**Background**

A tunnelling contractor's plant department needs a tracked inspection robot for tunnels under construction. People now walk the headings with hand-held gas meters. The robot is to patrol ahead of the crew, measure the air and warn anyone nearby. The department will build and maintain the robots in its own workshop, 30 a year.

**Goals**

- Measure methane, carbon monoxide, carbon dioxide, oxygen, nitrogen dioxide, hydrogen sulphide and sulphur dioxide, and also dust and noise.
- Warn people by sound and light, and send camera pictures out.
- Patrol for 12 hours on one charge, driving two fifths of the time at 1 m/s and standing to measure for the rest.
- Reach a brisk walking pace of 1.4 m/s on the level.
- Climb a ramp of 20 degrees steadily, and turn on the spot.
- Pass over stones 100 mm high between the tracks.

**Constraints**

- At most 1,200 mm long, 900 mm wide and 1,600 mm high, to share the tunnel with site vehicles.
- At most 220 kg complete, for the site's lifting gear.
- The chassis carries 50 kg of instruments with their enclosures. The deck also takes 500 N anywhere, from a kneeling fitter or a tool case.
- The supply is 51.2 V nominal, to suit the site's chargers. A battery that is lifted by hand weighs at most 25 kg.
- Protection to IP55, against dripping water, mud and rock dust.
- Use is in ventilated headings only, not in zones classified as explosive.
- A person standing 1.5 m away on any side can see an emergency stop. A stop cuts the drive but leaves measuring and alarms working.
- A dead robot can be towed out without tools and without opening it.
- Battery, drives and tracks can be changed in the site workshop.

The designer's answer:

**What the ramp and the turn ask for**

I size the drive at the mass limit of 220 kg, with a rolling resistance of 0.1.

- On 20 degrees the pull is 2,158 N × (0.342 + 0.094) = 941 N. On a pitch radius of 76.4 mm that is 36 N m at each sprocket.
- Turning on the spot at a friction of 0.7, with 650 mm of track on the ground and tracks 600 mm apart, takes about 520 N per track, rolling included.

**Decisions**

1. **Two storeys of cabinet.** Power and computing fill a cabinet 800 mm long; air analysis fills one of 440 mm. End to end they need 1,240 mm, over the length limit; abreast, one would block the other's doors or the wall with its switches and ports. Stacked, they fit a deck of 1,060 × 800 mm. Battery and drives go low in the hull.

2. **Fixed track corners, with a rocking pair of wheels between.** The alternative is a spring at each of the eight road wheels. With 24 mm of sag under 270 N a wheel, and the centre of mass at an estimated 340 mm, a 20 degree ramp pitches the hull by about 15 mm at the end wheels, and every bump that lifts an end wheel slackens the track. So the end wheels stand in the frame, and the middle two share a bogie that rocks 12 degrees and lifts a wheel 24 mm. Rubber tracks take the small bumps.

3. **Motors along the hull, worm reducers across.** An in-line gearmotor on each side would keep the sprockets opposite each other, but the motor with brake and encoder is already 204 mm long and half the tub's inside width is 206 mm. That leaves no room for gears. A right-angle worm unit fits, at some loss of efficiency.
   - Torque: 3.2 N m × 15 × 0.82 = 39 N m, against 36 needed. The turn slightly exceeds the rated 510 N per track, but the peak is 1,230 N.
   - Speed: 3,000 rpm / 15 = 200 rpm; eight teeth of 60 mm pitch give 1.6 m/s.

4. **The track's pull stays out of the reducer.** The 30 mm C45 shaft runs in two 6206 bearings in an aluminium housing. Peak pull plus tension is about 2,000 N at the sprocket, 80 mm outside the inner bearing; with the bearings 32 mm apart, the outer one sees 5,000 N. The reducer hangs on the shaft, and its 100 mm torque arm puts 940 N on a pin at the peak. The shaft takes the same force in line with the arm's bush, 23 mm inside the inner bearing, which adds up to 700 N at the outer one. At rated torque the two loads come to 3,600 N at most, so its life is (19.5 / 3.6)³, about 160 million turns.

5. **An idler that gives to stones.** At a grip of 0.6, as on soil, the track can pull the idler with 2 × 0.6 × 1,079 = 1,295 N. The recoil spring is preloaded by 25 mm × 53 N/mm, about 1,330 N. That is under 3 % more, so whether driving at that grip moves it is open until the spring's force is measured and set at its nuts. It has 30 mm of recoil.

6. **A welded tub with outriggers.** The deck overhangs the tub's rim by 166 mm. Unsupported, 500 N at its edge would bend the 2 mm sheet to about 375 MPa on a strip 332 mm wide. Two 30 mm square tubes therefore run through the tub and carry the overhang on rubber pads. Suddenly loaded with 1,000 N at a pad's outer end, a tube sees 1,000 × 175 / 1,460 = 120 MPa. Cross beams of 40 × 40 × 2 mm join tub and track frames; the whole weight on one beam end, 120 mm from its bolt, gives 2,158 × 120 / 2,300 = 113 MPa at the bolt's hole.

7. **One battery of 22.4 kg.** Driving at 1 m/s adds 270 W to a standing load of 70 W. The patrol averages 178 W, or 2.14 kWh in 12 hours, from 51.2 V × 50 Ah = 2.56 kWh. The battery slides on rails through the rear hatch.

8. **Seals with a fixed squeeze.** Welded stop rings hold the deck and hatch gaskets at 4 mm from 6, and the cabinet bases at 2 mm from 3. Flat liners on the doors press 10 mm foam by 3 mm. A ramped quarter-turn latch draws each pair of doors shut.

9. **Air analysis in one removable rack.** Air passes an inlet, water trap, filter, pump and a manifold with seven cells. The dust monitor has its own inlet. The 3 mm hat-shaped rack is estimated at 58 Hz; track links pass at 27 Hz at full speed. To be tested.

10. **Stopping and towing.** Three buttons and a radio stop lie in series in two channels, one to the contactor's coil and one to the driver's enable input. The buttons on the far wall and the rear step would leave about 50 degrees ahead on the door side without a stop in sight, so the third is on the lower cabinet's front wall. Measuring and alarms stay live. The brakes are spring-applied. Two pull-and-turn handles outside the lower cabinet release them by cable, and the rear of the tub has towing eyes.

11. **Leads and hoses.** Leads pass the deck through a sealed entry plate and the brake cables through glands. Horn and sounder each have their own roof gland. Leads to the upper cabinet rise behind the centre post.

**Making 30 a year**

Nothing here justifies a dedicated tool, so shapes follow stock and general machines.

- *Cabinets, deck, skirts:* DC01 sheet of 1.5 and 2 mm, laser-cut, folded and powder-coated; corners welded where panels close. A boss of 10 × 1.5 mm tube, welded behind the door frame, holds each hinge sleeve over 13.5 mm; glued into the 1.5 mm sheet alone, a sleeve could tip when someone leans on an open door.
- *Tub and track frames:* S235 sheet, plate and sawn square tube, welded. Axle and pin holes are made in line after welding.
- *Road wheels and idlers:* turned 6061-T6. One road wheel pattern serves all eight places.
- *Shafts, axles, hubs:* turned C45, zinc-plated. Sprockets are laser-cut from 12 mm C45.
- *Return rollers:* turned acetal. *Manifold:* milled acrylic. *Panes:* routed polycarbonate.
- *Bought:* tracks, motors, reducers, bearings, battery, driver, instruments, alarms, latches, fasteners.

**Putting it together and getting back in**

1. Weld and coat the frames, tub, deck and cabinets.
2. Fit bogies, road wheels, tensioners and rollers; bolt on the tub.
3. Fit housings, shafts and sprockets. Bring each motor in through the front hatch, joined to its reducer, and secure it with one circlip. Then fit the motor driver and the main fuses.
4. Finish the cabinets on the bench, screw them together and to the deck from below, and lower the deck onto the tub.
5. Fit the roof units, tracks, battery, hatches, skirts and nose plate.

For service, the skirts and nose plate unhook from their studs once the nuts are loose. The battery needs four hatch screws and its three plugs undone. To remove a motor, take off the nose plate and front hatch, then the driver, the motor's leads and brake cable, and the circlip. Drawing in the idler frees the track.

**Check against the brief**

- Size: met, 1,060 × 800 × 1,406 mm against 1,200 × 900 × 1,600.
- Mass: estimated 195 kg, within 220 but 20 kg over my own goal of 175. To be weighed.
- 50 kg on the chassis: cabinets, contents and roof units are estimated at 47 kg. To be weighed.
- 500 N on the deck: the outriggers hold at 120 MPa and the tub's rim at 500 × 24 / 128 = 94 MPa, against 235. The deck edge between the pads, as a 40 × 40 × 2 mm angle, holds at 500 × 130 / 845 = 77 MPa, against 140. On that angle alone the deck's corners, 270 mm beyond the pads, would see 160 MPa; they need brackets unless a fuller sum clears them. They and the flat sheet are to be tested.
- Ramp: not shown. At 220 kg, 39 N m against 36 leaves 8 %, on an assumed efficiency of 0.82 and rolling resistance of 0.1. Both are to be measured; if they use up that margin, stronger motors are needed. Grip, tipping and the reducer's rating at 3,000 rpm are to be confirmed.
- Turning on the spot: met within peak torque; heating to be tested.
- Speed: met, 1.6 m/s against 1.4.
- Stones: met between the axle ends, which stand 430 mm apart, with 127 mm under the rubber drain and 135 mm under the belly. Missed in the 11 mm beside each track, where the road wheels' axle ends hang at 64 mm and the bogies' nuts at 58 mm; the axles must be shortened, with thinner nuts on the bogies.
- 12 hours: met by calculation on level ground with a new battery, if the 270 W for driving prove true when measured; one that has aged below 84 % of its capacity falls short and must be replaced. Driving without a halt lasts only about 7.5.
- Supply and battery weight: met, 51.2 V and 22.4 kg against 25.
- Gases, dust, noise, alarms, cameras: provided; accuracy and loudness to be tested.
- IP55: to be tested.
- Ventilated headings only: the robot has no explosion protection and must stay out of classified zones.
- Stop in sight from every side: met. The buttons on the far wall and the rear step show over about 310 of 360 degrees. The other 50 lie ahead, where the button on the front wall shows over the full 180.
- Stop with alarms live, and towing: provided for; to be tested, above all how freely the worm units turn under tow. If they bind, the sprockets need a hand-worked release.
- Workshop changes: provided for by the hatches and the idler's travel; changing a track is to be tested.

A hazard I do not accept: both cameras look forward, so the robot reverses or pivots only under the operator's eye, and can still run into someone hidden behind or beside it. Before release it needs cameras at the rear and on both sides that show the operator this ground, and that need is missed so far. Their places and lens angles have to be worked out, as the doors fill the wall on one side and the deck hides the ground next to the tracks. So do their inputs, as all seven sockets of the computer are taken.

These cameras are not in the model yet: it still has only the two that look forward.

design.py (build123d, millimetres) builds the pieces and their assembly, and ends with product, the parts list, where each made piece names the folder of its shop programs. Its other words: bodies: what moves as one, the first standing still; joins: how the copies of a body hold; joints: a tree, each at 0 in the pose drawn; stops: copies that meet at the end of a range; couples: gears, screws, belts and cables; rolls: how it runs on the floor; springs: their two ends; cables: drawn only; order: each copy with the way it comes from, and how far; show: about six seconds of the product at work; along: threaded on before the wire is fixed; bends: pressed aside as the other moves; carries: the load of its use; yearly: how many are made in a year; spec: the ratings, loads, sizes and flows of such a product; drives: what moves each axis; tools: tool points with their payload. Part 1 of 4:

FILE: design.py
"""Tracked tunnel inspection robot. It drives toward -y; the cabinet doors face -x."""
import math
from collections import namedtuple

from build123d import *


X, Y, Z = Vector(1, 0, 0), Vector(0, 1, 0), Vector(0, 0, 1)
SIDES = (-1, 1)
CUT = Mode.SUBTRACT
CLEAR = {3: 3.4, 4: 4.5, 5: 5.5, 6: 6.6, 8: 9, 10: 11, 16: 17}      # ISO 273 clearance holes
PITCH = {3: 0.5, 4: 0.7, 5: 0.8, 6: 1, 8: 1.25, 10: 1.5, 16: 2}
CLINCH = {4: (5.4, 7.9, 2), 6: (8.7, 11, 4)}                        # clinch nuts: hole, body, height
LEAD_IN = 0.5
EDGE_BREAK = 0.3                                                    # the open cut edges of panels that are too large to tumble are brushed

# ---- Deck, skirts and nose plate
DECK_L, DECK_W, DECK_Z, DECK_T, DECK_RIM = 1060, 800, 360, 2, 40
APRON_Z, APRON_LAP, APRON_T = 160, 32, 1.5                # lower edge of skirts and nose; their lap behind the rim
SKIRT_TOP, SKIRT_FOOT, NOSE_TOP, NOSE_FOOT = 1000, 676, 732, 452
VENTS, VENT_FIRST, VENT_STEP, VENT_LEAN, VENT_W, VENT_Z = 6, 193, 25.5, 41, 8, (190, 238)
DIAMOND_W, DIAMOND_H, DIAMOND_Z, PIERCING_D, PIERCINGS = 120, 64, 242, 3.5, 8      # each side of a diamond is a row of holes
NOSE_FLANGE = 20                                          # stiffens the nose plate's lower edge
STUD_L, STUD_HOLE, STUD_WASHER_T = 20, 8, 1.6             # flush M6 studs, pressed in before the deck is coated
SKIRT_STUDS, NOSE_STUDS, APRON_STUD_Z = (-450, 450), (-330, 330), 336
HOOK_W, HOOK_RISE, HOOK_RUN = 7, 4, 16                    # skirts and nose hang in hooked slots: lift, slide, and only then lower
DECK_PORT, ENTRY_D, ENTRY_PCD, ENTRY_CABLES = (116, -322), 50, 30, (7, 8, 4, 4, 8)      # sealed cable entry
PORT_D, PORT_BORE = 38, 32                                # grommet between the cabinets

# ---- Tub. Drive flanges and screws through outer walls are fitted with liquid sealant, which is left out
TUB_HALF, TUB_FRONT, TUB_REAR, TUB_SIDE_T, BELLY_T = 210, -460, 440, 4, 2.5
WELL_Z, FLOOR_Z, STEP_FOOT = 135, 190, -290      # the drives stand in a well at the front
DRAIN_AT, DRAIN_D = (108, -330), 12              # one-way drain of the well
SEAL_T, SEAL_GAP, SEAL_W, LID_RING = 6, 4, 15, (9, 18)      # foam gaskets; nuts and screws clamp on welded rings of the gap's height
RIM_T, RIM_HALF, RIM_OPENING, RIM_END = 4, 234, 193, 25
RIM_Z = DECK_Z - DECK_T - SEAL_GAP
TUB_TOP, FLOOR_TOP = RIM_Z - RIM_T, FLOOR_Z + BELLY_T
TUB_LINE = [(TUB_FRONT, TUB_TOP), (TUB_FRONT, WELL_Z), (STEP_FOOT, WELL_Z), (STEP_FOOT + FLOOR_Z - WELL_Z, FLOOR_Z), (TUB_REAR, FLOOR_Z), (TUB_REAR, TUB_TOP)]
DECK_STUD_X, DECK_STUD_END, DECK_STUD_ROW = 223, 12, 5      # their nuts lie under the rim, outside the gasket
DECK_STUDS = [(s * DECK_STUD_X, TUB_FRONT + DECK_STUD_END + k * (TUB_REAR - TUB_FRONT - 2 * DECK_STUD_END) / (DECK_STUD_ROW - 1)) for s in SIDES for k in range(DECK_STUD_ROW)]
OUTRIGGER, OUTRIGGER_WALL, OUTRIGGER_Y, OUTRIGGER_PAD_X = 30, 1.5, 260, 350      # each runs right through the tub; 1000 N on its end gives 125 MPa
OUTRIGGER_HALF, OUTRIGGER_Z = DECK_W / 2 - DECK_T - APRON_T - 1, TUB_TOP - OUTRIGGER / 2
PAD, PAD_T = (70, 26), DECK_Z - DECK_T - TUB_TOP
BUTTRESS_Y, BUTTRESS_Z = DECK_T + APRON_T + 1 - DECK_L / 2, APRON_Z + 8          # the tub's sides run on to back the nose plate
EYE_D, EYE_R, FRONT_EYE, REAR_EYE = 22, 24, (-484, 181), (467, 215)              # the open rear eyes are for towing; the front ones lash it down, under the nose plate
BEAM, BEAM_WALL, BEAM_Y, TIE_Y, BEAM_BOLT_X = 40, 2, 170, 300, 180
SLEEVE_D, SLEEVE_HOLE = 16, 16.2                 # sleeves keep the bolts from crushing the beams
BEAM_Z = FLOOR_Z - BEAM / 2
TUB_BOLTS = [(s * BEAM_BOLT_X, y) for s in SIDES for y in (-BEAM_Y, BEAM_Y, TIE_Y)]
Hatch = namedtuple("Hatch", "end y z height")    # its end of the tub, its wall, and the middle and height of its opening
DRIVE_HATCH = Hatch(-1, TUB_FRONT, 235, 166)     # passes the driver, and each motor with its reducer
REAR_HATCH = Hatch(1, TUB_REAR, 264, 114)        # for battery and fuses
HATCHES = (DRIVE_HATCH, REAR_HATCH)
HATCH_OPENING_W, HATCH_W, HATCH_LAP, HATCH_T, HATCH_RIM, HATCH_SCREW_X, HATCH_SCREW_IN = 316, 392, 12, 2, 12, 182, 17

# ---- Panel cut-outs. What a hand turns sits in a double-D hole, or has a lug in a notch
BUTTON_HOLE, LOCK_HOLE, CUT_OUT_PLAY = 22.3, 16.3, 0.3
LOCK_FLATS, SWITCH_FLATS = 13, 19                # across the flats of barrels of 16 and 22
BUTTON_NOTCH_W, BUTTON_NOTCH_H = 3.2, 24.1       # IEC 60947-5-1 D22

# ---- Tracks: 148 x 60 x 36
TRACK_X, TRACK_W, TRACK_LINKS, CARCASS, TREAD, CORD = 300, 148, 36, 10, 12, 6.4
LUG_H, LUG_IN, LUG_OUT, WINDOW_W, WINDOW_L = 14, 9, 19, 16, 34
WHEEL_D, WHEEL_W, WHEEL_Y = 100, 80, (-325, -110, 110, 325)
WHEEL_Z = TREAD + CARCASS + WHEEL_D / 2
IDLER_D, IDLER_Y, IDLER_Z, RECOIL, TAKE_UP = 120, 401, 215, 30, 8
SPROCKET_D, SPROCKET_Y, SPROCKET_Z, SPROCKET_T, TEETH = 140, -385, 205, 12, 8
TOOTH_H, TOOTH_ROOT, TOOTH_TIP = 10, 28, 14
GROOVE_W, GROOVE_DEPTH, DISH, DISH_RIM = 44, 20, 6, 8
B6204, B6206 = (20, 47, 14, 28.6), (30, 62, 16, 41.4)      # ball bearings: bore, outside, width, inner ring
SEAT_OUT = WHEEL_W / 2 - DISH
SEAT_IN = SEAT_OUT - B6204[2]
AXLE_D, AXLE_THREAD, WHEEL_AXLE_END, IDLER_AXLE_END = 19.98, 16, 30, 26
SPACER_D, SPACER_BORE, AXLE_HOLE = 27, 20.2, 20.3

# ---- Track frames and bogies. The end wheels stand in lobes of the frame, so the track's corners are fixed and it cannot fall slack
FRAME_IN, FRAME_T, FRAME_TOP, LOBE_R, TAIL_R = 42, 5, 206, 24, 26
FRAME_OUT = FRAME_IN + FRAME_T
FRONT_LOBE, REAR_LOBE = (155, 320), (220, 330)             # directions in which the two edges of each lobe face
TAIL_CLEAR = 3                                             # the tail ends inside the track even with the idler at full recoil
TAIL_Y = IDLER_Y - RECOIL + IDLER_D / 2 - TAIL_CLEAR
WEB_Y, WEB_L = 245, 110                                    # webs tie the two plates together beside the end wheels
PIVOT_Z, ROCK, BOGIE_T, BOGIE_LOBE_R, BOGIE_BACK, BOGIE_ARCH = 135, 12, 6, 22, (40, 100), (30, 130)      # slope and radius of the bogie's edges
BOGIE_REACH, BOGIE_DROP = WHEEL_Y[2], PIVOT_Z - WHEEL_Z
FRAME_HEM = PIVOT_Z + BOGIE_REACH * math.sin(math.radians(ROCK)) - BOGIE_DROP * math.cos(math.radians(ROCK)) + SPACER_D / 2      # the rising wheel's spacers stop on it
BOSS_D, BUSH_BORE, BUSH_D, BUSH_L, BUSH_FLANGE, BUSH_FLANGE_T, NIPPLE_THREAD = 32, 20, 23, 21.5, 30, 1.5, 6
BOGIE_IN = FRAME_OUT + BUSH_FLANGE_T + 0.5
BOGIE_OUT = BOGIE_IN + BOGIE_T
BOGIE_SPIGOT, BOGIE_PLAY, BOGIE_THREAD_DEPTH, BOGIE_WASHER_T = 16, 0.05, 21, 2
ROLLER_D, ROLLER_Y, ROLLER_WAIST, ROLLER_BORE, EAR_R = 50, 130, 20, 12.3, 14        # two rollers carry each top run
ROLLER_Z = IDLER_Z + (IDLER_D - ROLLER_D) / 2
PIN_HOLE, PIN_D, PIN_HEAD, PIN_HEAD_T, CLIP_GROOVE, CLIP_D, CLIP_T, PIN_TAIL = 12, 11.94, 18, 4, 9, 18.5, 1.1, 4
# The rod's end nut holds the recoil spring at 1330 N, more than the track's grip on soil can put on the idler. The nuts at the anchor
# set the track to 400 N, or draw the idler in for 43 of slack; a spanner reaches them from the side through a notch
ROD_Z, ROD_START, ROD_L, ANCHOR_Y, ANCHOR_T, NOTCH_Y, NOTCH_Z = IDLER_Z, -68, 370, -45, 8, (-68, -14), 185
BRIDGE_Y, BRIDGE_T, BRIDGE_HALF, BRIDGE_HOLE, KEEPER_H, YOKE_PLAY = 262, 15, 19, 18, 14, 1
WING_HALF = ROD_Z - FRAME_TOP - YOKE_PLAY
RECOIL_D, RECOIL_WIRE, RECOIL_SPRING_L, RECOIL_SPRING_FREE, RECOIL_COILS = 35, 7, 220, 245, 21
LINK_T, LINK_IN = 4, FRAME_OUT + YOKE_PLAY
LINK_OUT = LINK_IN + LINK_T

# ---- Track drive; z is measured outward from the tub's side
RATIO, WORM_OFFSET, REDUCER_HALF, REDUCER_FLANGE_Y = 15, 50, 42.5, 88      # size 050 worm reducer
# The reducer hangs on the drive shaft alone, so nothing has to be aligned. Its torque arm lies in a rubber bush on a pin: 940 N at the peak, 78 MPa in the pin
REDUCER_GAP, ARM_L, ARM_T, ARM_EYE_D, ARM_BUSH, ARM_BUSH_START = 14, 100, 4, 30, (10, 24, 14), -2      # bush: bore, outside, width
TORQUE_PIN_D, TORQUE_PIN_FOOT, TORQUE_PIN_Z = 9.9, 16, (-25, -5, 4)                                    # heights of its tip, shoulder and welded end
REDUCER_PILOT, REDUCER_HUB = REDUCER_HALF + 2, REDUCER_HALF + 3
REDUCER_Z = -TUB_SIDE_T - REDUCER_GAP - REDUCER_HALF
REDUCER_X = TUB_HALF + REDUCER_Z
PILOT_D, PILOT_L, FACE_PCD, MOTOR_PCD, MOTOR_SIZE = 70, 1.8, 85, 90, 80
MOTOR_L, BRAKE_L, ENCODER_L, FACE_THREAD_DEPTH = 140, 42, 22, 10
RELEASE_AT, RELEASE_NIPPLE_L, RELEASE_BEND = MOTOR_L + BRAKE_L - 10, 14, 50      # a Bowden cable works each brake's hand release
RELEASE_Y = SPROCKET_Y + REDUCER_FLANGE_Y + RELEASE_AT
DECK_GLANDS = [(s * 16, RELEASE_Y) for s in SIDES]
HOUSING_D, HOUSING_L, HOUSING_LIP, BEARING_GAP, HOUSING_THREAD_DEPTH = 104, 52, 2, 16, 19
COVER_T, COVER_THREAD_DEPTH, SHAFT_SEAL = 10, 14, (45, 55, 7)      # lip seal: shaft, outside, width
HOUSING_SCREWS = [(s * FACE_PCD / 2, 0) for s in SIDES] + [(0, s * FACE_PCD / 2) for s in SIDES]      # in both its ends; the inner heads lie between those of the torque arm
HUB_START = HOUSING_LIP + 2 * B6206[2] + BEARING_GAP
SPROCKET_START = TRACK_X - TUB_HALF - SPROCKET_T / 2
HUB_FLANGE, HUB_FLANGE_T, HUB_PILOT, HUB_PCD = 90, 10, 49.8, 70
HUB_END = SPROCKET_START + SPROCKET_T + 1
STUB_D, COLLAR_D, COLLAR_T, HUB_SEAT_D = 24.97, 36, HOUSING_LIP - REDUCER_Z - REDUCER_HUB, 29.95      # the reducer's hub lies between collar and circlip
CIRCLIP_GROOVE, CIRCLIP_T, CIRCLIP_GROOVE_W, CIRCLIP_Z = 23.9, 1.2, 1.3, REDUCER_Z - REDUCER_HUB - 0.1      # DIN 471 25 x 1.2
STUB_END = REDUCER_Z - REDUCER_HUB - 5
SHAFT_SPACER, RING_SPACER = (30.2, 38), (55, 61.8)         # bore and outside, between the inner and the outer rings
SET_SCREW_Y = 68
KEY_W, KEY_H, KEY_DEPTH, KEY_L = 8, 7, 4, 36               # DIN 6885 A 8 x 7
KEYS = [(REDUCER_Z, 25), (74, 30)]                         # middle of each key, and its shaft's size
END_WASHER_D, END_WASHER_T, END_THREAD_DEPTH = 44, 5, 25

# ---- Battery and power parts
# The battery slides on two rails, 2 above the hatch's sill, to a padded stop; pads on the hatch press on its handles
BATTERY, RAIL_T, RAIL_X, RAIL_Y, RAIL_L, RAIL_PLAY, RAIL_LIP = (300, 450, 100), 2.5, 126, 192, 480, 1, 16
RAIL_WALL_L, RAIL_KERB = 216, 20                           # toward its ends the rail's wall is low, so that a hand reaches the fuses
GRIP_X, GRIP_D, GRIP_REACH, GRIP_Z, PAD_SQUEEZE = 115, 14, 55, (10, 76), 1
BATTERY_Z = REAR_HATCH.z - REAR_HATCH.height / 2 + 2
BATTERY_Y = TUB_REAR + SEAL_GAP - PAD_T + PAD_SQUEEZE - GRIP_REACH - BATTERY[1] / 2
BATTERY_STOP, BATTERY_STOP_T, BATTERY_STOP_Y = (100, 40, 48), 4, BATTERY_Y - BATTERY[1] / 2 - PAD_T      # width, foot, height

# ---- Cabinets, about the middle of their floors
Cabinet = namedtuple("Cabinet", "length z opening window_y window_w bolt_y ledge")      # the floor's bolts and its ledge inside them
CAB_W, CAB_H, CAB_T, STACK_Y = 384, 355, 1.5, -10
LOWER = Cabinet(800, DECK_Z, 370, 192, 252, 378, 34)
UPPER = Cabinet(440, DECK_Z + CAB_H, 192, 99, 102, 200, 18)
CABINETS = (LOWER, UPPER)
FACE_X = -CAB_W / 2
SILL, HEADER, DOOR_GAP = 24, 332, 2
DOOR_DEPTH, STOP_W, POST_W = 15, 14, 36
JAMB_W = 35                                                             # puts the foam beyond the circle that the leaf's heel sweeps
DOOR_LIP, LIP_DEPTH, DOOR_RIB_Y = 9, 13, 10                             # the leaves' lap, and the ribs that carry the liners beside it
LINER_SPARE, NUT_ROOM = 2, 24                                           # a leaf's flat liner is wider than the foam by this on each side, and notched for the locks' nuts
FOAM_W, FOAM_T, FOAM_SQUEEZE = 10, 10, 3                                # soft EPDM foam, 20 kPa at a quarter
BASE_SEAL_T, BASE_SEAL_W, BASE_GAP, BASE_RING_D = 3, 10, 2, 15
FRAME_DEPTH = DOOR_DEPTH + CAB_T + FOAM_T - FOAM_SQUEEZE
RIB_Y, RIB_W, RIB_T, STAY_Y, STAY_Z, STAY_HOLE, STAY_LUG_L = -6, 20, 2, 40, 306, 4, 14      # rib of the centre post, and wire stays
STAY_D, STAY_BEND = 1.5, 6                                              # the stays' wire rope, and the radius that it hangs in
HINGE_EDGE, HINGE_DEPTH, HINGE_HOLE, DOOR_PLAY, DOOR_SWING = 9.5, 7, 7, 0.5, 110
HINGE_BOSS_D, HINGE_BOSS_L = 10, 12                                     # tube behind the frame's sheet, round each hinge sleeve
HINGE_PIN, HINGE_REACH, SLEEVE_L = 4, 5, 15                             # sprung pins in the frame snap into closed cups in the leaf
WINDOW_H, WINDOW_R, WINDOW_Z, STRIP_W, STRIP_LAP, STRIP_WEB, PANE_T = 226, 35, 180, 12, 4, 3, 3
HANDLE_Y, HANDLE_Z, LOCK_AT, GAUGE_AT, GAUGE = 30, 179, (-106, 307), (-336, 304), (48, 29)
CAB_BOLT_X, SIDE_BOLT_X, SIDE_BOLT_STEP, FLOOR_OPENING_X = 135, 170, 200, (-150, 155)
START_BUTTON, FRONT_STOP_BUTTON = (0, 314), (-54, 290)                  # on the front wall
STOP_BUTTON, REAR_STOP_BUTTON = (-250, 290), (-60, 355)                 # on the far wall, and upright on the rear step toward the door side
CHARGE_AT, ISOLATOR_AT = ((DECK_PORT[1] - STACK_Y, z) for z in (110, 200))      # charge socket and battery isolator on the far wall
RELEASE_HANDLES = [(RELEASE_Y - STACK_Y, z) for z in (225, 155)]        # pulled and turned, they hold the brakes open for towing
CAMERA_X, CAMERAS, CAMERA_THREAD = 98, [(218, 78), (119, 90)], 48       # height and rim of each
FLASHER, FLASHER_X, FLASHER_Z, FLASHER_SCREW = (128, 51, 12), 97, (100, 151.5), 45
ANTENNA, ANTENNA_AT = (70, 140, 24), (-90, 255)
PUCK_AT, STOP_ANTENNA_AT = (250, 290), (100, 290)                       # on the far wall
AIR_PORT_Y = 178                                                        # the ports stand in the far wall beside the rack, in sight of the doorway
AIR_PORTS = {name: (AIR_PORT_Y, z) for name, z in (("inlet", 75), ("exhaust", 260), ("dust", 120), ("dust return", 205), ("drain", 26))}
MICROPHONE_AT = (-AIR_PORT_Y, 290)
RISER = (15, 0)                                                         # the leads rise behind the centre post, out of the way of hands

# ---- Roof units, about the middle of the roof
SOUNDER_BACK, SOUNDER_Y, SOUNDER_W, SOUNDER_D, SOUNDER_H, SOUNDER_KNEE, SOUNDER_UNDERCUT = 129, -93, 143, 147, 198, 98, 40
SOUNDER_SCREWS = [(SOUNDER_Y + s * 50, z) for s in SIDES for z in (50, 175)]
SOUNDER_X, CASE_SCREW_X, CASE_SCREW_Z = SOUNDER_BACK - SOUNDER_D / 2, SOUNDER_BACK - 9, (26, SOUNDER_H - 26)
SOUNDER_COVER_T, SOUNDER_SEAM, KNOB_FLUTES = 2, 1, 8
SOUNDER_OUTLET, SOUNDER_OUTLET_L = (85, SOUNDER_Y + SOUNDER_W / 2, 55), 14      # its lead leaves through a gland of its own
BRACKET_T, BRACKET_FOOT, BRACKET_TIP, BEACON_BASE_H = 2, 46, 14, 56
BRACKET_SCREWS = [(SOUNDER_BACK + 28, SOUNDER_Y + s * 35) for s in SIDES]
HORN_MOUTH, HORN_Y, HORN_Z, HORN_D, HORN_L, STIRRUP_X, STIRRUP_HALF = -50, 106, 84, 156, 195, 76, 36
STIRRUP_W, STIRRUP_T, STIRRUP_H = 25, 3, HORN_Z + 10
STIRRUP_SCREWS = [(STIRRUP_X, HORN_Y + s * 16) for s in SIDES]
ROOF_GLANDS = [(112, 40), (SOUNDER_OUTLET[0], 14)]                      # for the leads of horn and sounder

# ---- Electronics plate and analyser rack
PLATE_X, PLATE_Y, PLATE_T, ISOLATOR_H = (-135, 150), (-292, 320), 2, 15
PLATE_Z, PLATE_WINDOW = DECK_Z + ISOLATOR_H + PLATE_T, (64, 32)         # the window clears the deck's glands
ISOLATORS = [(x, y) for x in (-120, 136) for y in (-276, 40, 304)]
BOARD, BOARD_CORNER, BOARD_AT, BOARD_HOLE_IN, STANDOFF_L, STANDOFF_D = (120, 90, 1.6), 3, (-35, -232), 5, 10, 4.2
BOARD_HOLES = [(s * (BOARD[0] / 2 - BOARD_HOLE_IN), e * (BOARD[1] / 2 - BOARD_HOLE_IN)) for s in SIDES for e in SIDES] + [(-4, e * 21) for e in SIDES]
BOARD_PLUGS = {"supply": (-38, -36), "stop": (-19, -36), "coil": (0, -36), "start": (19, -36), "can": (38, -36),
               "alarm": (-38, 36), "flashers": (-19, 36), "pump": (0, 36), "bus": (19, 36), "host": (38, 36)}
POST_AT, POST = (-102, -165), (60, 135, 45)                             # the router's post: width, height, foot
POST_SCREWS = [(POST_AT[0] + s * 18, POST_AT[1] + 34) for s in SIDES]
# The rack is a hat section on four studs near the far wall's stiff edges. Its first mode, 58 Hz, is twice the 27 Hz of the track's pitch at full speed
RACK_X, RACK_Z, RACK_HALF, RACK_FLANGE, RACK_H, RACK_T = 150, 28, 133, 27, 300, 3
RACK_STUDS, RACK_STUD_L = [(s * 148, z) for s in SIDES for z in (RACK_Z + 20, RACK_Z + RACK_H - 20)], 16
MANIFOLD, MANIFOLD_Z, CELLS, CELL_STEP, CELL_THREAD, CELL_PITCH = (256, 50, 12), 232, 7, 30, 20, 1.5
CHANNEL_W, CHANNEL_DEPTH, BARB_U, BARB_THREAD = 8, 3, 116, 6
MANIFOLD_SCREWS = [(s * 105, e * 17) for s in SIDES for e in SIDES]
CELL_US = [(k - (CELLS - 1) / 2) * CELL_STEP for k in range(CELLS)]

# Bought units: size, place on their wall, screws, sockets on their face. Those with ears are screwed on from the front, into clinch nuts; the others from behind
Unit = namedtuple("Unit", "size at screws sockets ears", defaults=[False])
DRIVER = Unit((190, 130, 50), (0, -372), [(s * 85, e * 50) for s in SIDES for e in SIDES],
              [(x, 45) for x in (-75, -50, -25, 25, 50, 75)] + [(x, -45) for x in (-45, 0, 45, -75)])
CONTACTOR = Unit((60, 80, 65), (97, -234), [(0, -47), (0, 47)], [(-15, -20), (-15, 20), (15, 0), (15, -20), (15, 20)], ears=True)
PRECHARGE = Unit((30, 76, 20), (46, -234), [(0, -45), (0, 45)], [(0, -8), (0, 8)], ears=True)
MAIN_FUSE = Unit((40, 100, 35), (181, 375), [(0, -40), (0, 40)], [(0, 36), (-9, 12), (11, -12), (11, -36)])
FUSE_BLOCK = Unit((80, 56, 35), (90, -150), [(-47, 0), (47, 0)], [(-25, -14), (-25, 14), (0, 14), (25, 14), (0, -14)], ears=True)
CONVERTER_12 = Unit((100, 74, 32), (80, -75), [(-57, 0), (57, 0)], [(20, -24), (-35, -24), (-35, 0), (-35, 24), (0, 24)], ears=True)
CONVERTER_24 = CONVERTER_12._replace(at=(75, 15))
AMPLIFIER = Unit((100, 70, 40), (75, 115), [(-57, 0), (57, 0)], [(-35, -22), (-35, 22), (30, 22)], ears=True)
STOP_RECEIVER = Unit((100, 70, 36), (75, 215), [(-57, 0), (57, 0)], [(-15, -20), (30, -20), (0, 20)], ears=True)
COMPUTER = Unit((130, 190, 58), (-60, 180), [(s * 45, e * 102) for s in SIDES for e in SIDES], [(x, -80) for x in (-48, -24, 0, 24, 48)] + [(48, 80), (24, 80)], ears=True)
IMU = Unit((44, 44, 22), (-50, -30), [(-29, 0), (29, 0)], [(0, 0)], ears=True)
ROUTER = Unit((56, 90, 26), (0, 85), [(0, -35), (0, 35)], [(-14, 30), (14, 30), (-14, 0), (14, 0)])
HUB = Unit((200, 44, 24), (0, 165), [(-107, 0), (107, 0)], [(u * 0.8, 10) for u in CELL_US] + [(88, -10)], ears=True)
PUMP = Unit((56, 44, 36), (95, 95), [(0, -29), (0, 29)], [(-16, 0), (16, 12), (16, -12)], ears=True)
FILTER = Unit((34, 70, 34), (35, 85), [(0, -42), (0, 42)], [(0, 15), (0, -15)], ears=True)
TRAP = Unit((40, 96, 40), (-27, 76), [(0, -55), (0, 55)], [(-10, 32), (10, 32), (0, -40)], ears=True)
DUST = Unit((70, 90, 40), (-90, 80), [(0, -52), (0, 52)], [(-15, 12), (18, 30), (-15, 32)], ears=True)
JUNCTION = Unit((220, 30, 24), (0, 282), [(-117, 0), (117, 0)], [(u, 0) for u in range(-90, 91, 20)], ears=True)
PLATE_UNITS = {"Contactor": CONTACTOR, "Precharge resistor": PRECHARGE, "Fuse block": FUSE_BLOCK, "Converter 12V": CONVERTER_12, "Converter 24V": CONVERTER_24,
               "Amplifier": AMPLIFIER, "Stop receiver": STOP_RECEIVER, "Computer": COMPUTER, "Inertial sensor": IMU}
RACK_UNITS = {"Sensor hub": HUB, "Sample pump": PUMP, "Sample filter": FILTER, "Water trap": TRAP, "Dust monitor": DUST, "Junction block": JUNCTION}
UNIT_EAR_W, UNIT_EAR_T = 12, 3
SOCKET_D, SOCKET_H, UNIT_THREAD, UNIT_THREAD_DEPTH = 12, 8, 4, 10


# ======== Sketch and feature helpers
def outline(corners):
    """A face through corners (x, y) or (x, y, radius)."""
    points, ends = [Vector(*c[:2]) for c in corners], []
    for k, (p, c) in enumerate(zip(points, corners)):
        if len(c) < 3:
            ends.append((p, None, p))
            continue
        a, b = (points[k - 1] - p).normalized(), (points[(k + 1) % len(points)] - p).normalized()
        half = math.acos(a.dot(b)) / 2
        ends.append((p + a * (c[2] / math.tan(half)), p + (a + b).normalized() * (c[2] / math.sin(half) - c[2]), p + b * (c[2] / math.tan(half))))
    edges = []
    for (start, middle, end), following in zip(ends, ends[1:] + ends[:1]):
        if middle is not None:
            edges.append(Edge.make_three_point_arc(start, middle, end))
        if (following[0] - end).length > 1e-6:
            edges.append(Edge.make_line(end, following[0]))
    return Face(Wire(edges))


def bent(line, t):
    """Section of a sheet of thickness t that lies to the left of the line, with inside radii of t."""
    points = [Vector(*p) for p in line]
    ways = [(b - a).normalized() for a, b in zip(points, points[1:])]
    near, far = [], []
    for k, p in enumerate(points):
        a, b = ways[max(k - 1, 0)], ways[min(k, len(ways) - 1)]
        q = p + Z.cross(a + b) * (t / (1 + a.dot(b)))
        turn = a.cross(b).Z
        radii = [(), ()] if abs(turn) < 1e-9 else [(2 * t,), (t,)] if turn > 0 else [(t,), (2 * t,)]
        near.append((p.X, p.Y, *radii[0]))
        far.append((q.X, q.Y, *radii[1]))
    return outline(near + far[::-1])


def tangents(circles):
    """Direction of the outward normal of a band on its way from each circle (x, y, r) to the next, counter-clockwise."""
    return [math.atan2(b[1] - a[1], b[0] - a[0]) - math.acos((a[2] - b[2]) / math.dist(a[:2], b[:2])) for a, b in zip(circles, circles[1:] + circles[:1])]


def on_circle(circle, angle, grow=0):
    return Vector(circle[0] + (circle[2] + grow) * math.cos(angle), circle[1] + (circle[2] + grow) * math.sin(angle))


def lobe(circle, first, second):
    """The corner that is rounded to the circle, between edges that face in the two directions (degrees, counter-clockwise)."""
    p = on_circle(circle, math.radians(first + second) / 2, circle[2] / math.cos(math.radians(second - first) / 2) - circle[2])
    return p.X, p.Y, circle[2]


def flank(circle, facing, height):
    """The point at a height on the circle's tangent that faces in a direction."""
    p = on_circle(circle, math.radians(facing))
    return p.X - (height - p.Y) * math.tan(math.radians(facing)), height


def wrapped(circles, grow=0):
    """The face inside a band that is laid round the circles."""
    normals, edges = tangents(circles), []
    for k, c in enumerate(circles):
        start, sweep = normals[k - 1], (normals[k] - normals[k - 1]) % math.tau
        edges.append(Edge.make_three_point_arc(*(on_circle(c, start + sweep * f, grow) for f in (0, 0.5, 1))))
        edges.append(Edge.make_line(on_circle(c, normals[k], grow), on_circle(circles[(k + 1) % len(circles)], normals[k], grow)))
    return Face(Wire(edges))


def prism(face, plane, start, end, mode=Mode.ADD):
    extrude(plane.offset(start) * face, amount=end - start, dir=plane.z_dir, mode=mode)


def turned(section, plane=Plane.XY, mode=Mode.ADD):
    """Revolves a half section of (radius, height) about the plane's normal."""
    revolve(plane * (Plane.XZ * outline(section)), Axis(plane.origin, plane.z_dir), mode=mode)


def block(xs, ys, zs, mode=Mode.ADD):
    with Locations([(sum(xs) / 2, sum(ys) / 2, sum(zs) / 2)]):
        Box(abs(xs[1] - xs[0]), abs(ys[1] - ys[0]), abs(zs[1] - zs[0]), mode=mode)


def pegs(d, starts, length, way=Z, mode=Mode.ADD):
    with Locations([Plane(Vector(*p), z_dir=way) for p in starts]):
        Cylinder(d / 2, length, align=(Align.CENTER, Align.CENTER, Align.MIN), mode=mode)


def holes(d, middles, way=Z, length=24):
    """Holes through the wall that lies at each point."""
    pegs(d, [Vector(*p) - way * (length / 2) for p in middles], length, way, CUT)


def rounded(w, h, r, at=(0, 0)):
    return outline([(at[0] + a * w / 2, at[1] + b * h / 2, r) for a, b in ((-1, -1), (1, -1), (1, 1), (-1, 1))])


def hexagon(across_flats):
    return outline([(across_flats / math.sqrt(3) * math.cos(k * math.pi / 3), across_flats / math.sqrt(3) * math.sin(k * math.pi / 3)) for k in range(6)])


def double_d(d, flats):
    x, y = math.sqrt(d ** 2 - flats ** 2) / 2, flats / 2
    return Face(Wire([Edge.make_three_point_arc((x, -y), (d / 2, 0), (x, y)), Edge.make_line((x, y), (-x, y)),
                      Edge.make_three_point_arc((-x, y), (-d / 2, 0), (-x, -y)), Edge.make_line((-x, -y), (x, -y))]))


def flatted_holes(d, flats, middles, along=Y):
    """Double-D holes through a wall that faces x, for barrels whose flats run along a direction."""
    for p in middles:
        prism(double_d(d, flats + CUT_OUT_PLAY), Plane(p, x_dir=along, z_dir=X), -CAB_T, CAB_T, CUT)


def notched_hole(plane):
    holes(BUTTON_HOLE, [plane.origin], plane.z_dir)
    reach = BUTTON_NOTCH_H - BUTTON_HOLE / 2
    prism(rounded(BUTTON_NOTCH_W, reach, 0.4, (0, reach / 2)), plane, -CAB_T, 0, CUT)


def bolt_circle(d):
    return [(s * d / math.sqrt(8), e * d / math.sqrt(8)) for s in SIDES for e in SIDES]


def slot(a, b, width):
    a, b = Vector(*a), Vector(*b)
    with Locations(Pos((a + b) / 2) * Rot(0, 0, math.degrees(math.atan2((b - a).Y, (b - a).X)))):
        SlotCenterToCenter((b - a).length, width, mode=CUT)


def cut_edges(panel, t):
    """Both edges of a panel's outline and slots."""
    cuts = [f for f in panel.faces() if 2 * f.area < t * sum(e.length for e in f.edges())]
    return ShapeList(e for f in cuts for e in f.edges() if not e.is_closed and not math.isclose(e.length, t, abs_tol=1e-4))


def outline_edges(plate):
    return [e for side in plate.faces().filter_by(Plane.XY) for e in side.outer_wire().edges()]


def break_edges(sharp, size):
    """A size of 0 leaves the panel as the laser cuts it."""
    if size:
        chamfer(sharp, size)


def ring(bore, outside, length, edge=0.0):
    with BuildPart() as part:
        pegs(outside, [(0, 0, 0)], length)
        if edge:
            chamfer(part.edges().filter_by(GeomType.CIRCLE), edge)
        pegs(bore, [(0, 0, 0)], length, mode=CUT)
    return part.part


def screws_of(*units):
    return [(u.at[0] + x, u.at[1] + y) for u in units for x, y in u.screws]


# ======== Deck
def make_deck(edge=EDGE_BREAK):
    with BuildPart() as part:
        for plane, half, other in ((Plane.XZ, DECK_W / 2, DECK_L / 2), (Plane.YZ, DECK_L / 2, DECK_W / 2)):
            prism(bent([(half, -DECK_RIM), (half, 0), (-half, 0), (-half, -DECK_RIM)], DECK_T), plane, 2 * DECK_T - other, other - 2 * DECK_T)
        holes(6, DECK_STUDS)
        holes(6, [(s * DECK_W / 2, y, APRON_STUD_Z - DECK_Z) for s in SIDES for y in SKIRT_STUDS], X)
        holes(6, [(x, -DECK_L / 2, APRON_STUD_Z - DECK_Z) for x in NOSE_STUDS], Y)
        holes(CLINCH[6][0], ISOLATORS)
        holes(CLEAR[6], cabinet_bolts(LOWER, STACK_Y))
        holes(ENTRY_D, [DECK_PORT])
        holes(LOCK_HOLE, DECK_GLANDS)
        break_edges(cut_edges(part, DECK_T), edge)
    return part.part


def apron(top, foot, diamonds, vents, studs, edge, flange=0):
    """A plate that hangs from the deck's rim, pierced with interlocked diamonds."""
    height = DECK_Z - DECK_RIM - APRON_Z
    with BuildPart() as part:
        with BuildSketch():
            half = [(foot / 2, 2 * APRON_T) if flange else (foot / 2, 0, 4), (top / 2, height, 4), (top / 2, height + APRON_LAP)]
            add(outline(half + [(-c[0], *c[1:]) for c in half[::-1]]))
            steps = {((k - (diamonds - 1) / 2) * PIERCINGS + j, e * (PIERCINGS - abs(j))) for k in range(diamonds) for j in range(-PIERCINGS, PIERCINGS + 1) for e in SIDES}
            with Locations([(u * DIAMOND_W / 2 / PIERCINGS, DIAMOND_Z - APRON_Z + v * DIAMOND_H / 2 / PIERCINGS) for u, v in sorted(steps)]):
                Circle(PIERCING_D / 2, mode=CUT)
            for k in range(vents):
                for s in SIDES:
                    u = VENT_FIRST + k * VENT_STEP
                    slot((s * u, VENT_Z[0] - APRON_Z), (s * (u + VENT_LEAN), VENT_Z[1] - APRON_Z), VENT_W)
            for u in studs:
                seat = APRON_STUD_Z - APRON_Z
                hook = [(u, seat), (u, seat - HOOK_RISE), (u + HOOK_RUN, seat - HOOK_RISE), (u + HOOK_RUN, DECK_Z - APRON_Z)]
                for a, b in zip(hook, hook[1:]):
                    slot(a, b, HOOK_W)
        extrude(amount=APRON_T)
        if flange:
            prism(bent([(4 * APRON_T, APRON_T), (0, APRON_T), (0, APRON_T - flange)], APRON_T), Plane.YZ, -foot / 2, foot / 2)
        rim = cut_edges(part, APRON_T)
        if flange:
            rim = rim.filter_by(lambda e: e.center().Y > 2 * APRON_T) + rim.group_by(Axis.Z)[0]      # the plate above its bend, and the flange's tip
        piercings = part.edges().group_by(Axis.Z)[-1].filter_by(lambda e: e.is_closed)
        break_edges(rim + piercings, edge)
    return part.part


def make_skirt(edge=EDGE_BREAK):
    return apron(SKIRT_TOP, SKIRT_FOOT, 3, VENTS, SKIRT_STUDS, edge)


def make_nose_plate(edge=EDGE_BREAK):
    return apron(NOSE_TOP, NOSE_FOOT, 2, 0, NOSE_STUDS, edge, NOSE_FLANGE)


# ======== Tub
def hatch_screws(hatch):
    return [(s * HATCH_SCREW_X, e * (hatch.height / 2 - HATCH_SCREW_IN)) for s in SIDES for e in SIDES]


def make_belly():
    half = TUB_HALF - TUB_SIDE_T
    with BuildPart() as part:
        prism(bent(TUB_LINE, BELLY_T), Plane.YZ, -half, half)
        holes(CLEAR[10], [(*p, FLOOR_Z) for p in TUB_BOLTS])
        holes(CLEAR[UNIT_THREAD], [(*p, FLOOR_Z) for p in screws_of(MAIN_FUSE)] + [(*p, WELL_Z) for p in screws_of(DRIVER)])
        holes(DRAIN_D, [(*DRAIN_AT, WELL_Z)])
        for h in HATCHES:
            prism(rounded(HATCH_OPENING_W, h.height, 4, (0, h.z)), Plane.XZ, -h.y - BELLY_T, BELLY_T - h.y, CUT)
            holes(CLINCH[6][0], [(x, h.y, h.z + z) for x, z in hatch_screws(h)], Y)
    return part.part


def hatch_cover(hatch, edge):
    half = hatch.height / 2 + HATCH_LAP
    with BuildPart() as part:
        prism(bent([(-half, HATCH_RIM), (-half, 0), (half, 0), (half, HATCH_RIM)], HATCH_T), Plane.YZ, -HATCH_W / 2, HATCH_W / 2)
        holes(CLEAR[6], hatch_screws(hatch))
        break_edges(cut_edges(part, HATCH_T), edge)
    return part.part


def make_drive_hatch(edge=EDGE_BREAK):
    return hatch_cover(DRIVE_HATCH, edge)


def make_tub_hatch(edge=EDGE_BREAK):
    return hatch_cover(REAR_HATCH, edge)


def foam_frame(w, h, width, t):
    with BuildPart() as part:
        with BuildSketch():
            RectangleRounded(w, h, 4)
            RectangleRounded(w - 2 * width, h - 2 * width, 4, mode=CUT)
        extrude(amount=t)
    return part.part


def hatch_foam(hatch):
    land = HATCH_LAP - 2 * HATCH_T
    return foam_frame(HATCH_OPENING_W + 2 * land, hatch.height + 2 * land, land, SEAL_T)


def make_drive_hatch_gasket():
    return hatch_foam(DRIVE_HATCH)


def make_hatch_gasket():
    return hatch_foam(REAR_HATCH)


def make_lid_stop_ring():
    return ring(*LID_RING, SEAL_GAP)


def make_tub_side(edge=EDGE_BREAK):
    eye = (*REAR_EYE, EYE_R)
    with BuildPart() as part:
        with BuildSketch():
            add(outline([(BUTTRESS_Y, TUB_TOP, 4), (BUTTRESS_Y, BUTTRESS_Z, 4), (BUTTRESS_Y + NOSE_FLANGE + 5, BUTTRESS_Z, 10), *((*p, 2 * BELLY_T) for p in TUB_LINE[1:-2]),
                         (*flank(eye, -80, FLOOR_Z), 10), lobe(eye, -80, 60), (TUB_REAR, REAR_EYE[1] + 44, 10), TUB_LINE[-1]]))
            with Locations(FRONT_EYE, REAR_EYE):
                Circle(EYE_D / 2, mode=CUT)
            with Locations([(s * OUTRIGGER_Y, TUB_TOP) for s in SIDES]):
                RectangleRounded(OUTRIGGER + 0.4, 2 * OUTRIGGER, OUTRIGGER_WALL, mode=CUT)
            with Locations((SPROCKET_Y, SPROCKET_Z)):
                Circle(PILOT_D / 2 + 0.15, mode=CUT)
                with Locations(HOUSING_SCREWS):
                    Circle(CLEAR[8] / 2, mode=CUT)
                with Locations((ARM_L, 0)):
                    Circle(TORQUE_PIN_FOOT / 2 + 0.1, mode=CUT)
        extrude(amount=TUB_SIDE_T)
        eyes = [e for e in part.edges() if e.is_closed and math.isclose(e.radius, EYE_D / 2)]
        break_edges(outline_edges(part) + eyes, edge)
    return part.part


def make_tub_rim():
    length, middle = TUB_REAR - TUB_FRONT, (0, (TUB_FRONT + TUB_REAR) / 2)
    with BuildPart() as part:
        with BuildSketch():
            add(rounded(2 * RIM_HALF, length, 4, middle))
            add(rounded(2 * RIM_OPENING, length - 2 * RIM_END, 6, middle), mode=CUT)
        extrude(amount=RIM_T)
        holes(STUD_HOLE, DECK_STUDS)
    return part.part


def make_deck_gasket():
    return foam_frame(2 * TUB_HALF - 2, TUB_REAR - TUB_FRONT - 2, SEAL_W, SEAL_T)


def square_tube(size, wall, start, end, bolts=()):
    with BuildPart() as part:
        with BuildSketch(Plane.YZ.offset(start)):
            RectangleRounded(size, size, 2 * wall)
            RectangleRounded(size - 2 * wall, size - 2 * wall, wall, mode=CUT)
        extrude(amount=end - start)
        if bolts:
            holes(SLEEVE_HOLE, [(x, 0) for x in bolts], length=size)
    return part.part


def make_outrigger():
    return square_tube(OUTRIGGER, OUTRIGGER_WALL, -OUTRIGGER_HALF, OUTRIGGER_HALF)


def make_rubber_pad():
    with BuildPart() as part:
        prism(rounded(*PAD, 3), Plane.XY, 0, PAD_T)
    return part.part


BEAM_HALF, TIE_HALF = TRACK_X + FRAME_OUT, TRACK_X - FRAME_OUT


def make_cross_beam():
    return square_tube(BEAM, BEAM_WALL, -BEAM_HALF, BEAM_HALF, (-BEAM_BOLT_X, BEAM_BOLT_X))


def make_tie_beam():
    return square_tube(BEAM, BEAM_WALL, -TIE_HALF, TIE_HALF, (-BEAM_BOLT_X, BEAM_BOLT_X))


def make_beam_sleeve():
    return ring(CLEAR[10], SLEEVE_D, BEAM)


# ======== Track frames; the plates are drawn in y and z of the robot
def make_track_plate(edge=EDGE_BREAK):
    front, rear, end = (WHEEL_Y[0], WHEEL_Z, LOBE_R), (WHEEL_Y[-1], WHEEL_Z, LOBE_R), IDLER_Z + TAIL_R
    heel = on_circle(rear, math.radians(REAR_LOBE[1]))
    tail = TAIL_Y, heel.Y - (TAIL_Y - heel.X) / math.tan(math.radians(REAR_LOBE[1]))
    root, tip, under = BRIDGE_Y - RECOIL - 4, BRIDGE_Y + BRIDGE_T + TAKE_UP + 3, ROD_Z + WING_HALF + YOKE_PLAY
    keeper = [(root, FRAME_TOP), (root, under), (tip, under), (tip, under + KEEPER_H, 4), (root - 18, under + KEEPER_H, 10), (root - 38, FRAME_TOP, 10)]      # holds the yoke's bridge down
    ears = [[(*flank(c, 30, FRAME_TOP), 10), lobe(c, 30, 150), (*flank(c, 150, FRAME_TOP), 10)] for c in ((s * ROLLER_Y, ROLLER_Z, EAR_R) for s in SIDES)]
    notch = [(NOTCH_Y[1], FRAME_TOP, 4), (NOTCH_Y[1], NOTCH_Z, 8), (NOTCH_Y[0], NOTCH_Z, 8), (NOTCH_Y[0], FRAME_TOP, 4)]
    with BuildPart() as part:
        with BuildSketch():
            add(outline([(*flank(front, FRONT_LOBE[0], FRAME_TOP), 10), lobe(front, *FRONT_LOBE), (*flank(front, FRONT_LOBE[1], FRAME_HEM), 15),
                         (*flank(rear, REAR_LOBE[0], FRAME_HEM), 15), lobe(rear, *REAR_LOBE), (*tail, 20), (TAIL_Y, end, 20),
                         (IDLER_Y - 52, end, 10), (IDLER_Y - 75, FRAME_TOP, 10), *keeper, *ears[1], *notch, *ears[0]]))
            slot((IDLER_Y - RECOIL, IDLER_Z), (IDLER_Y + TAKE_UP, IDLER_Z), SPACER_D + 0.8)
            with Locations([(s * BEAM_Y, BEAM_Z) for s in SIDES]):
                RectangleRounded(BEAM + 0.4, BEAM + 0.4, 2 * BEAM_WALL, mode=CUT)
        extrude(amount=FRAME_T)
        break_edges(outline_edges(part), edge)
        holes(BOSS_D + 0.3, [(0, PIVOT_Z)])
        holes(AXLE_HOLE, [front[:2], rear[:2]])
        holes(PIN_HOLE, [(s * ROLLER_Y, ROLLER_Z) for s in SIDES])
    return part.part


def make_frame_web():
    with BuildPart() as part:
        block((-FRAME_IN, FRAME_IN), (-WEB_L / 2, WEB_L / 2), (0, FRAME_T))
    return part.part


def make_rod_anchor():
    foot = FLOOR_Z - BEAM - ROD_Z
    half = [(FRAME_IN, foot), (FRAME_IN, NOTCH_Z - ROD_Z), (BRIDGE_HALF, BRIDGE_HALF, 10)]
    with BuildPart() as part:
        with BuildSketch():
            add(outline(half + [(-c[0], *c[1:]) for c in half[::-1]]))
            Circle(CLEAR[16] / 2, mode=CUT)
        extrude(amount=ANCHOR_T)
    return part.part


def make_yoke_bridge():
    with BuildPart() as part:
        with BuildSketch():
            RectangleRounded(2 * FRAME_IN - 3, 2 * BRIDGE_HALF, 6)
            Rectangle(2 * LINK_IN, 2 * WING_HALF)
            Circle(BRIDGE_HOLE / 2, mode=CUT)
        extrude(amount=BRIDGE_T)
    return part.part


def make_yoke_link():
    with BuildPart() as part:
        with BuildSketch():
            add(outline([(BRIDGE_Y - 8, ROD_Z - WING_HALF - 8, 4), (IDLER_Y + 22, IDLER_Z - 22, 18), (IDLER_Y + 22, IDLER_Z + 22, 18), (BRIDGE_Y - 8, ROD_Z + WING_HALF + 8, 4)]))
        extrude(amount=LINK_T)
        holes(AXLE_HOLE, [(IDLER_Y, IDLER_Z)])
    return part.part


# ======== Bogies, about their pivot: x along the track, y up, z across
def make_bogie_plate():
    left, right = ((s * BOGIE_REACH, -BOGIE_DROP, BOGIE_LOBE_R) for s in SIDES)
    back, arch = 90 - BOGIE_BACK[0], -90 - BOGIE_ARCH[0]      # the directions in which the right half's edges face

    def crown(facing, radius):
        p = on_circle(right, math.radians(facing))
        return 0, p.Y + p.X / math.tan(math.radians(facing)), radius

    with BuildPart() as part:
        prism(outline([lobe(right, arch, back), crown(back, BOGIE_BACK[1]), lobe(left, 180 - back, 180 - arch), crown(arch, BOGIE_ARCH[1])]), Plane.XY, 0, BOGIE_T)
        holes(BOGIE_SPIGOT, [(0, 0)])
        holes(AXLE_HOLE, [left[:2], right[:2]])
    return part.part


def make_bogie_boss():
    r, bore = BOSS_D / 2, BUSH_D / 2      # H7 seats for two wrapped bushes; the room between them holds the grease
    with BuildPart() as part:
        turned(mirrored([(r, FRAME_OUT), (bore + LEAD_IN, FRAME_OUT), (bore, FRAME_OUT - LEAD_IN)]))
        pegs(NIPPLE_THREAD, [(0, 0, 0)], BOSS_D, -Y, CUT)
    return part.part


def make_bogie_shaft():
    r, spigot, end = (BUSH_BORE - BOGIE_PLAY) / 2, (BOGIE_SPIGOT - BOGIE_PLAY) / 2, BOGIE_OUT - 0.5
    with BuildPart() as part:
        turned(mirrored([(r, BOGIE_IN - LEAD_IN), (r - LEAD_IN, BOGIE_IN), (spigot, BOGIE_IN), (spigot, end - LEAD_IN), (spigot - LEAD_IN, end), (0, end)]))
        for s in SIDES:
            pegs(8, [(0, 0, s * end)], BOGIE_THREAD_DEPTH, -Z * s, CUT)
            pegs(8 - PITCH[8], [(0, 0, s * end)], BOGIE_THREAD_DEPTH + 5, -Z * s, CUT)
    return part.part


PIN_GRIP = 2 * FRAME_OUT + 0.8


def make_roller_pin():
    r, groove_end, end = PIN_D / 2, PIN_GRIP + CLIP_T + 0.1, PIN_GRIP + CLIP_T + PIN_TAIL
    with BuildPart() as part:
        turned([(0, -PIN_HEAD_T), (PIN_HEAD / 2, -PIN_HEAD_T), (PIN_HEAD / 2, 0), (r, 0), (r, PIN_GRIP), (CLIP_GROOVE / 2, PIN_GRIP),      # groove for DIN 6799 9
                (CLIP_GROOVE / 2, groove_end), (r, groove_end), (r, end - 1), (r - 1, end), (0, end)])
    return part.part


def make_recoil_spring():
    return ring(RECOIL_D - 2 * RECOIL_WIRE, RECOIL_D, RECOIL_SPRING_L)


# ======== Wheels
def mirrored(half):
    return half + [(r, -z) for r, z in half[::-1]]

def wheel(d):
    r, seat, through = d / 2, B6204[1] / 2 - 0.01, 20.5      # N7 seats for 6204 bearings
    with BuildPart() as part:
        turned(mirrored([(r - GROOVE_DEPTH, GROOVE_W / 2), (r, GROOVE_W / 2), (r, WHEEL_W / 2 - 2), (r - 2, WHEEL_W / 2), (r - DISH_RIM, WHEEL_W / 2),
                         (r - DISH_RIM - 3, SEAT_OUT), (seat + LEAD_IN, SEAT_OUT), (seat, SEAT_OUT - LEAD_IN), (seat, SEAT_IN), (through, SEAT_IN)]))
    return part.part


def make_road_wheel():
    return wheel(WHEEL_D)


def make_idler():
    return wheel(IDLER_D)


def make_return_roller():
    r, half, bore = ROLLER_D / 2, FRAME_IN - 0.5, ROLLER_BORE / 2
    with BuildPart() as part:
        turned(mirrored([(ROLLER_WAIST / 2, GROOVE_W / 2), (r, GROOVE_W / 2), (r, half - 2), (r - 2, half), (bore, half)]))
    return part.part


def axle(grip, beyond):
    """grip: half the width of what the nuts clamp."""
    r, thread, shoulder, end = AXLE_D / 2, AXLE_THREAD / 2, grip - 0.5, grip + beyond
    with BuildPart() as part:
        turned(mirrored([(r, shoulder - 1), (r - 1, shoulder), (thread, shoulder), (thread, end - 1.5), (thread - 1.5, end), (0, end)]))
    return part.part


def make_wheel_axle():
    return axle(FRAME_OUT, WHEEL_AXLE_END)


def make_bogie_axle():
    return axle(BOGIE_OUT, WHEEL_AXLE_END)


def make_idler_axle():
    return axle(LINK_OUT, IDLER_AXLE_END)


def make_bearing_spacer():
    return ring(SPACER_BORE, SPACER_D, 2 * SEAT_IN, LEAD_IN)


def make_wheel_spacer():
    return ring(SPACER_BORE, SPACER_D, FRAME_IN - SEAT_OUT, LEAD_IN)


def make_bogie_spacer():
    return ring(SPACER_BORE, SPACER_D, BOGIE_IN - SEAT_OUT, LEAD_IN)


def make_idler_slider():
    return ring(SPACER_BORE, SPACER_D, LINK_IN - SEAT_OUT, LEAD_IN)


# ======== Track drive
def key_face(middle):
    return rounded(KEY_W, KEY_L, KEY_W / 2, (0, middle))


def make_drive_shaft():
    stub, seat, hub, end, collar = STUB_D / 2, B6206[0] / 2 + 0.005, HUB_SEAT_D / 2, HUB_END - 0.5, HOUSING_LIP - COLLAR_T      # k6 seats for 6206 bearings
    with BuildPart() as part:
        turned([(0, STUB_END), (stub - 1, STUB_END), (stub, STUB_END + 1), (stub, CIRCLIP_Z - CIRCLIP_GROOVE_W), (CIRCLIP_GROOVE / 2, CIRCLIP_Z - CIRCLIP_GROOVE_W),
                (CIRCLIP_GROOVE / 2, CIRCLIP_Z), (stub, CIRCLIP_Z), (stub, collar), (COLLAR_D / 2, collar), (COLLAR_D / 2, HOUSING_LIP),
                (seat, HOUSING_LIP), (seat, HUB_START - 0.5), (hub, HUB_START + 0.5), (hub, end - 1), (hub - 1, end), (0, end)])
        for middle, d in KEYS:
            prism(key_face(middle), Plane.YZ, d / 2 - KEY_DEPTH, d, CUT)
        pegs(10, [(0, 0, end)], END_THREAD_DEPTH, -Z, CUT)
        pegs(10 - PITCH[10], [(0, 0, end)], END_THREAD_DEPTH + 6, -Z, CUT)
    return part.part


def make_torque_pin():
    r, foot, (tip, shoulder, end) = TORQUE_PIN_D / 2, TORQUE_PIN_FOOT / 2, TORQUE_PIN_Z
    with BuildPart() as part:
        turned([(0, tip), (r - 2, tip), (r, tip + 4), (r, shoulder - LEAD_IN), (r + LEAD_IN, shoulder), (foot - LEAD_IN, shoulder), (foot, shoulder + LEAD_IN), (foot, end), (0, end)])
    return part.part


def make_bearing_housing():
    r, seat, pilot = HOUSING_D / 2, B6206[1] / 2, PILOT_D / 2      # seat for two 6206 bearings
    with BuildPart() as part:
        turned([(seat - 3.5, -PILOT_L), (pilot - LEAD_IN, -PILOT_L), (pilot, LEAD_IN - PILOT_L), (pilot, 0), (r - 1, 0), (r, 1), (r, HOUSING_L - 1), (r - 1, HOUSING_L),
                (seat + 1, HOUSING_L), (seat, HOUSING_L - 1), (seat, HOUSING_LIP), (seat - 3.5, HOUSING_LIP)])
        pegs(8, HOUSING_SCREWS, HOUSING_THREAD_DEPTH, mode=CUT)
        pegs(8 - PITCH[8], HOUSING_SCREWS, HOUSING_THREAD_DEPTH + 4, mode=CUT)
        pegs(6, [(*p, HOUSING_L) for p in HOUSING_SCREWS], COVER_THREAD_DEPTH, -Z, CUT)
        pegs(6 - PITCH[6], [(*p, HOUSING_L) for p in HOUSING_SCREWS], COVER_THREAD_DEPTH + 4, -Z, CUT)
    return part.part


def make_seal_cover():
    r, pilot, bore, lip = HOUSING_D / 2, B6206[1] / 2 - 0.05, SHAFT_SEAL[1] / 2, SHAFT_SEAL[0] / 2 + 0.5      # seat for a 45 x 55 x 7 lip seal
    with BuildPart() as part:
        turned([(bore + LEAD_IN, -PILOT_L), (pilot - LEAD_IN, -PILOT_L), (pilot, LEAD_IN - PILOT_L), (pilot, 0), (r, 0), (r, COVER_T - 1), (r - 1, COVER_T), (lip, COVER_T),
                (lip, SHAFT_SEAL[2]), (bore, SHAFT_SEAL[2]), (bore, LEAD_IN - PILOT_L)])
        pegs(CLEAR[6], HOUSING_SCREWS, COVER_T, mode=CUT)
    return part.part


def make_shaft_spacer():
    return ring(*SHAFT_SPACER, BEARING_GAP, LEAD_IN)


def make_ring_spacer():
    return ring(*RING_SPACER, BEARING_GAP, LEAD_IN)


HUB_KEYWAY = B6206[0] / 2 + KEY_H - KEY_DEPTH + 0.3


def make_sprocket_hub():
    bore, nose, flange, pilot = B6206[0] / 2, SHAFT_SEAL[0] / 2, SPROCKET_START - HUB_FLANGE_T, HUB_PILOT / 2
    with BuildPart() as part:
        turned([(bore + LEAD_IN, HUB_START), (B6206[3] / 2, HUB_START), (nose, HUB_START + 3), (nose, flange), (HUB_FLANGE / 2, flange), (HUB_FLANGE / 2, SPROCKET_START),
                (pilot, SPROCKET_START), (pilot, HUB_END - 1), (pilot - 1, HUB_END), (bore, HUB_END), (bore, HUB_START + LEAD_IN)])
        block((0, HUB_KEYWAY), (-KEY_W / 2, KEY_W / 2), (HUB_START, HUB_END), CUT)
        pegs(8, [(*p, flange) for p in bolt_circle(HUB_PCD)], HUB_FLANGE_T, mode=CUT)
    return part.part


def make_sprocket():
    r = SPROCKET_D / 2
    with BuildPart() as part:
        with BuildSketch():
            Circle(r)
            with PolarLocations(0, TEETH):
                add(outline([(r - 4, -TOOTH_ROOT / 2), (r + TOOTH_H, -TOOTH_TIP / 2, 3), (r + TOOTH_H, TOOTH_TIP / 2, 3), (r - 4, TOOTH_ROOT / 2)]))
            Circle(HUB_PILOT / 2 + 0.2, mode=CUT)
        extrude(amount=SPROCKET_T)
        holes(CLEAR[8], bolt_circle(HUB_PCD), length=3 * SPROCKET_T)
    return part.part


def make_end_washer():
    return ring(CLEAR[10], END_WASHER_D, END_WASHER_T)


TRACK_CIRCLES = [(SPROCKET_Y, SPROCKET_Z, SPROCKET_D / 2), (WHEEL_Y[0], WHEEL_Z, WHEEL_D / 2), (WHEEL_Y[-1], WHEEL_Z, WHEEL_D / 2), (IDLER_Y, IDLER_Z, IDLER_D / 2)]


def track_links():
    """The place of each half pitch on the track's inner face: x along the track, y outward, z across."""
    normals, runs = tangents(TRACK_CIRCLES), []
    for k, c in enumerate(TRACK_CIRCLES):
        a, b, sweep = on_circle(c, normals[k]), on_circle(TRACK_CIRCLES[(k + 1) % 4], normals[k]), (normals[k] - normals[k - 1]) % math.tau
        runs += [(sweep * (c[2] + CORD), c, normals[k - 1], sweep, None), ((b - a).length, c, normals[k], 0, b - a)]
    total, places = sum(r[0] for r in runs), []
    for n in range(2 * TRACK_LINKS):
        s = n * total / (2 * TRACK_LINKS)
        for length, c, start, sweep, straight in runs:
            if s <= length:
                angle = start + sweep * s / length
                point = on_circle(c, angle) + (straight * (s / length) if straight else Vector())
                places.append(Pos(point) * Rot(0, 0, math.degrees(angle) - 90))
                break
            s -= length
    return places


def make_track():
    links, half = track_links(), TRACK_W / 2
    with BuildPart() as grouser:
        prism(outline([(-24, 11), (2, 11), (2, 30), (20, 46), (20, half + 1), (-6, half + 1), (-6, 52), (-24, 36)]), Plane.XZ, -CARCASS - TREAD - 1, -3)
    with BuildPart() as lugs:
        for s in SIDES:
            prism(outline([(-12, 3), (-6, -LUG_H), (6, -LUG_H), (12, 3)]), Plane.XY, s * LUG_IN, s * LUG_OUT)
    with BuildPart() as part:
        prism(wrapped(TRACK_CIRCLES, CARCASS), Plane.XY, -half, half)
        with Locations(links[::2]):
            add(grouser.part)
        with Locations(links[1::2]):
            add(grouser.part.mirror(Plane.XY))
        prism(wrapped(TRACK_CIRCLES, CARCASS + TREAD), Plane.XY, -half, half, Mode.INTERSECT)
        prism(wrapped(TRACK_CIRCLES), Plane.XY, -half, half, CUT)
        with Locations(links[1::2]):
            add(lugs.part)
        with Locations(links[::2]):
            Box(WINDOW_L, 3 * CARCASS, WINDOW_W, mode=CUT)
    return part.part


# The reducer is drawn about its output axis x; its worm and the motor lie along y.
MOTOR_SCREWS = [(x, WORM_OFFSET + z) for x, z in bolt_circle(MOTOR_PCD)]
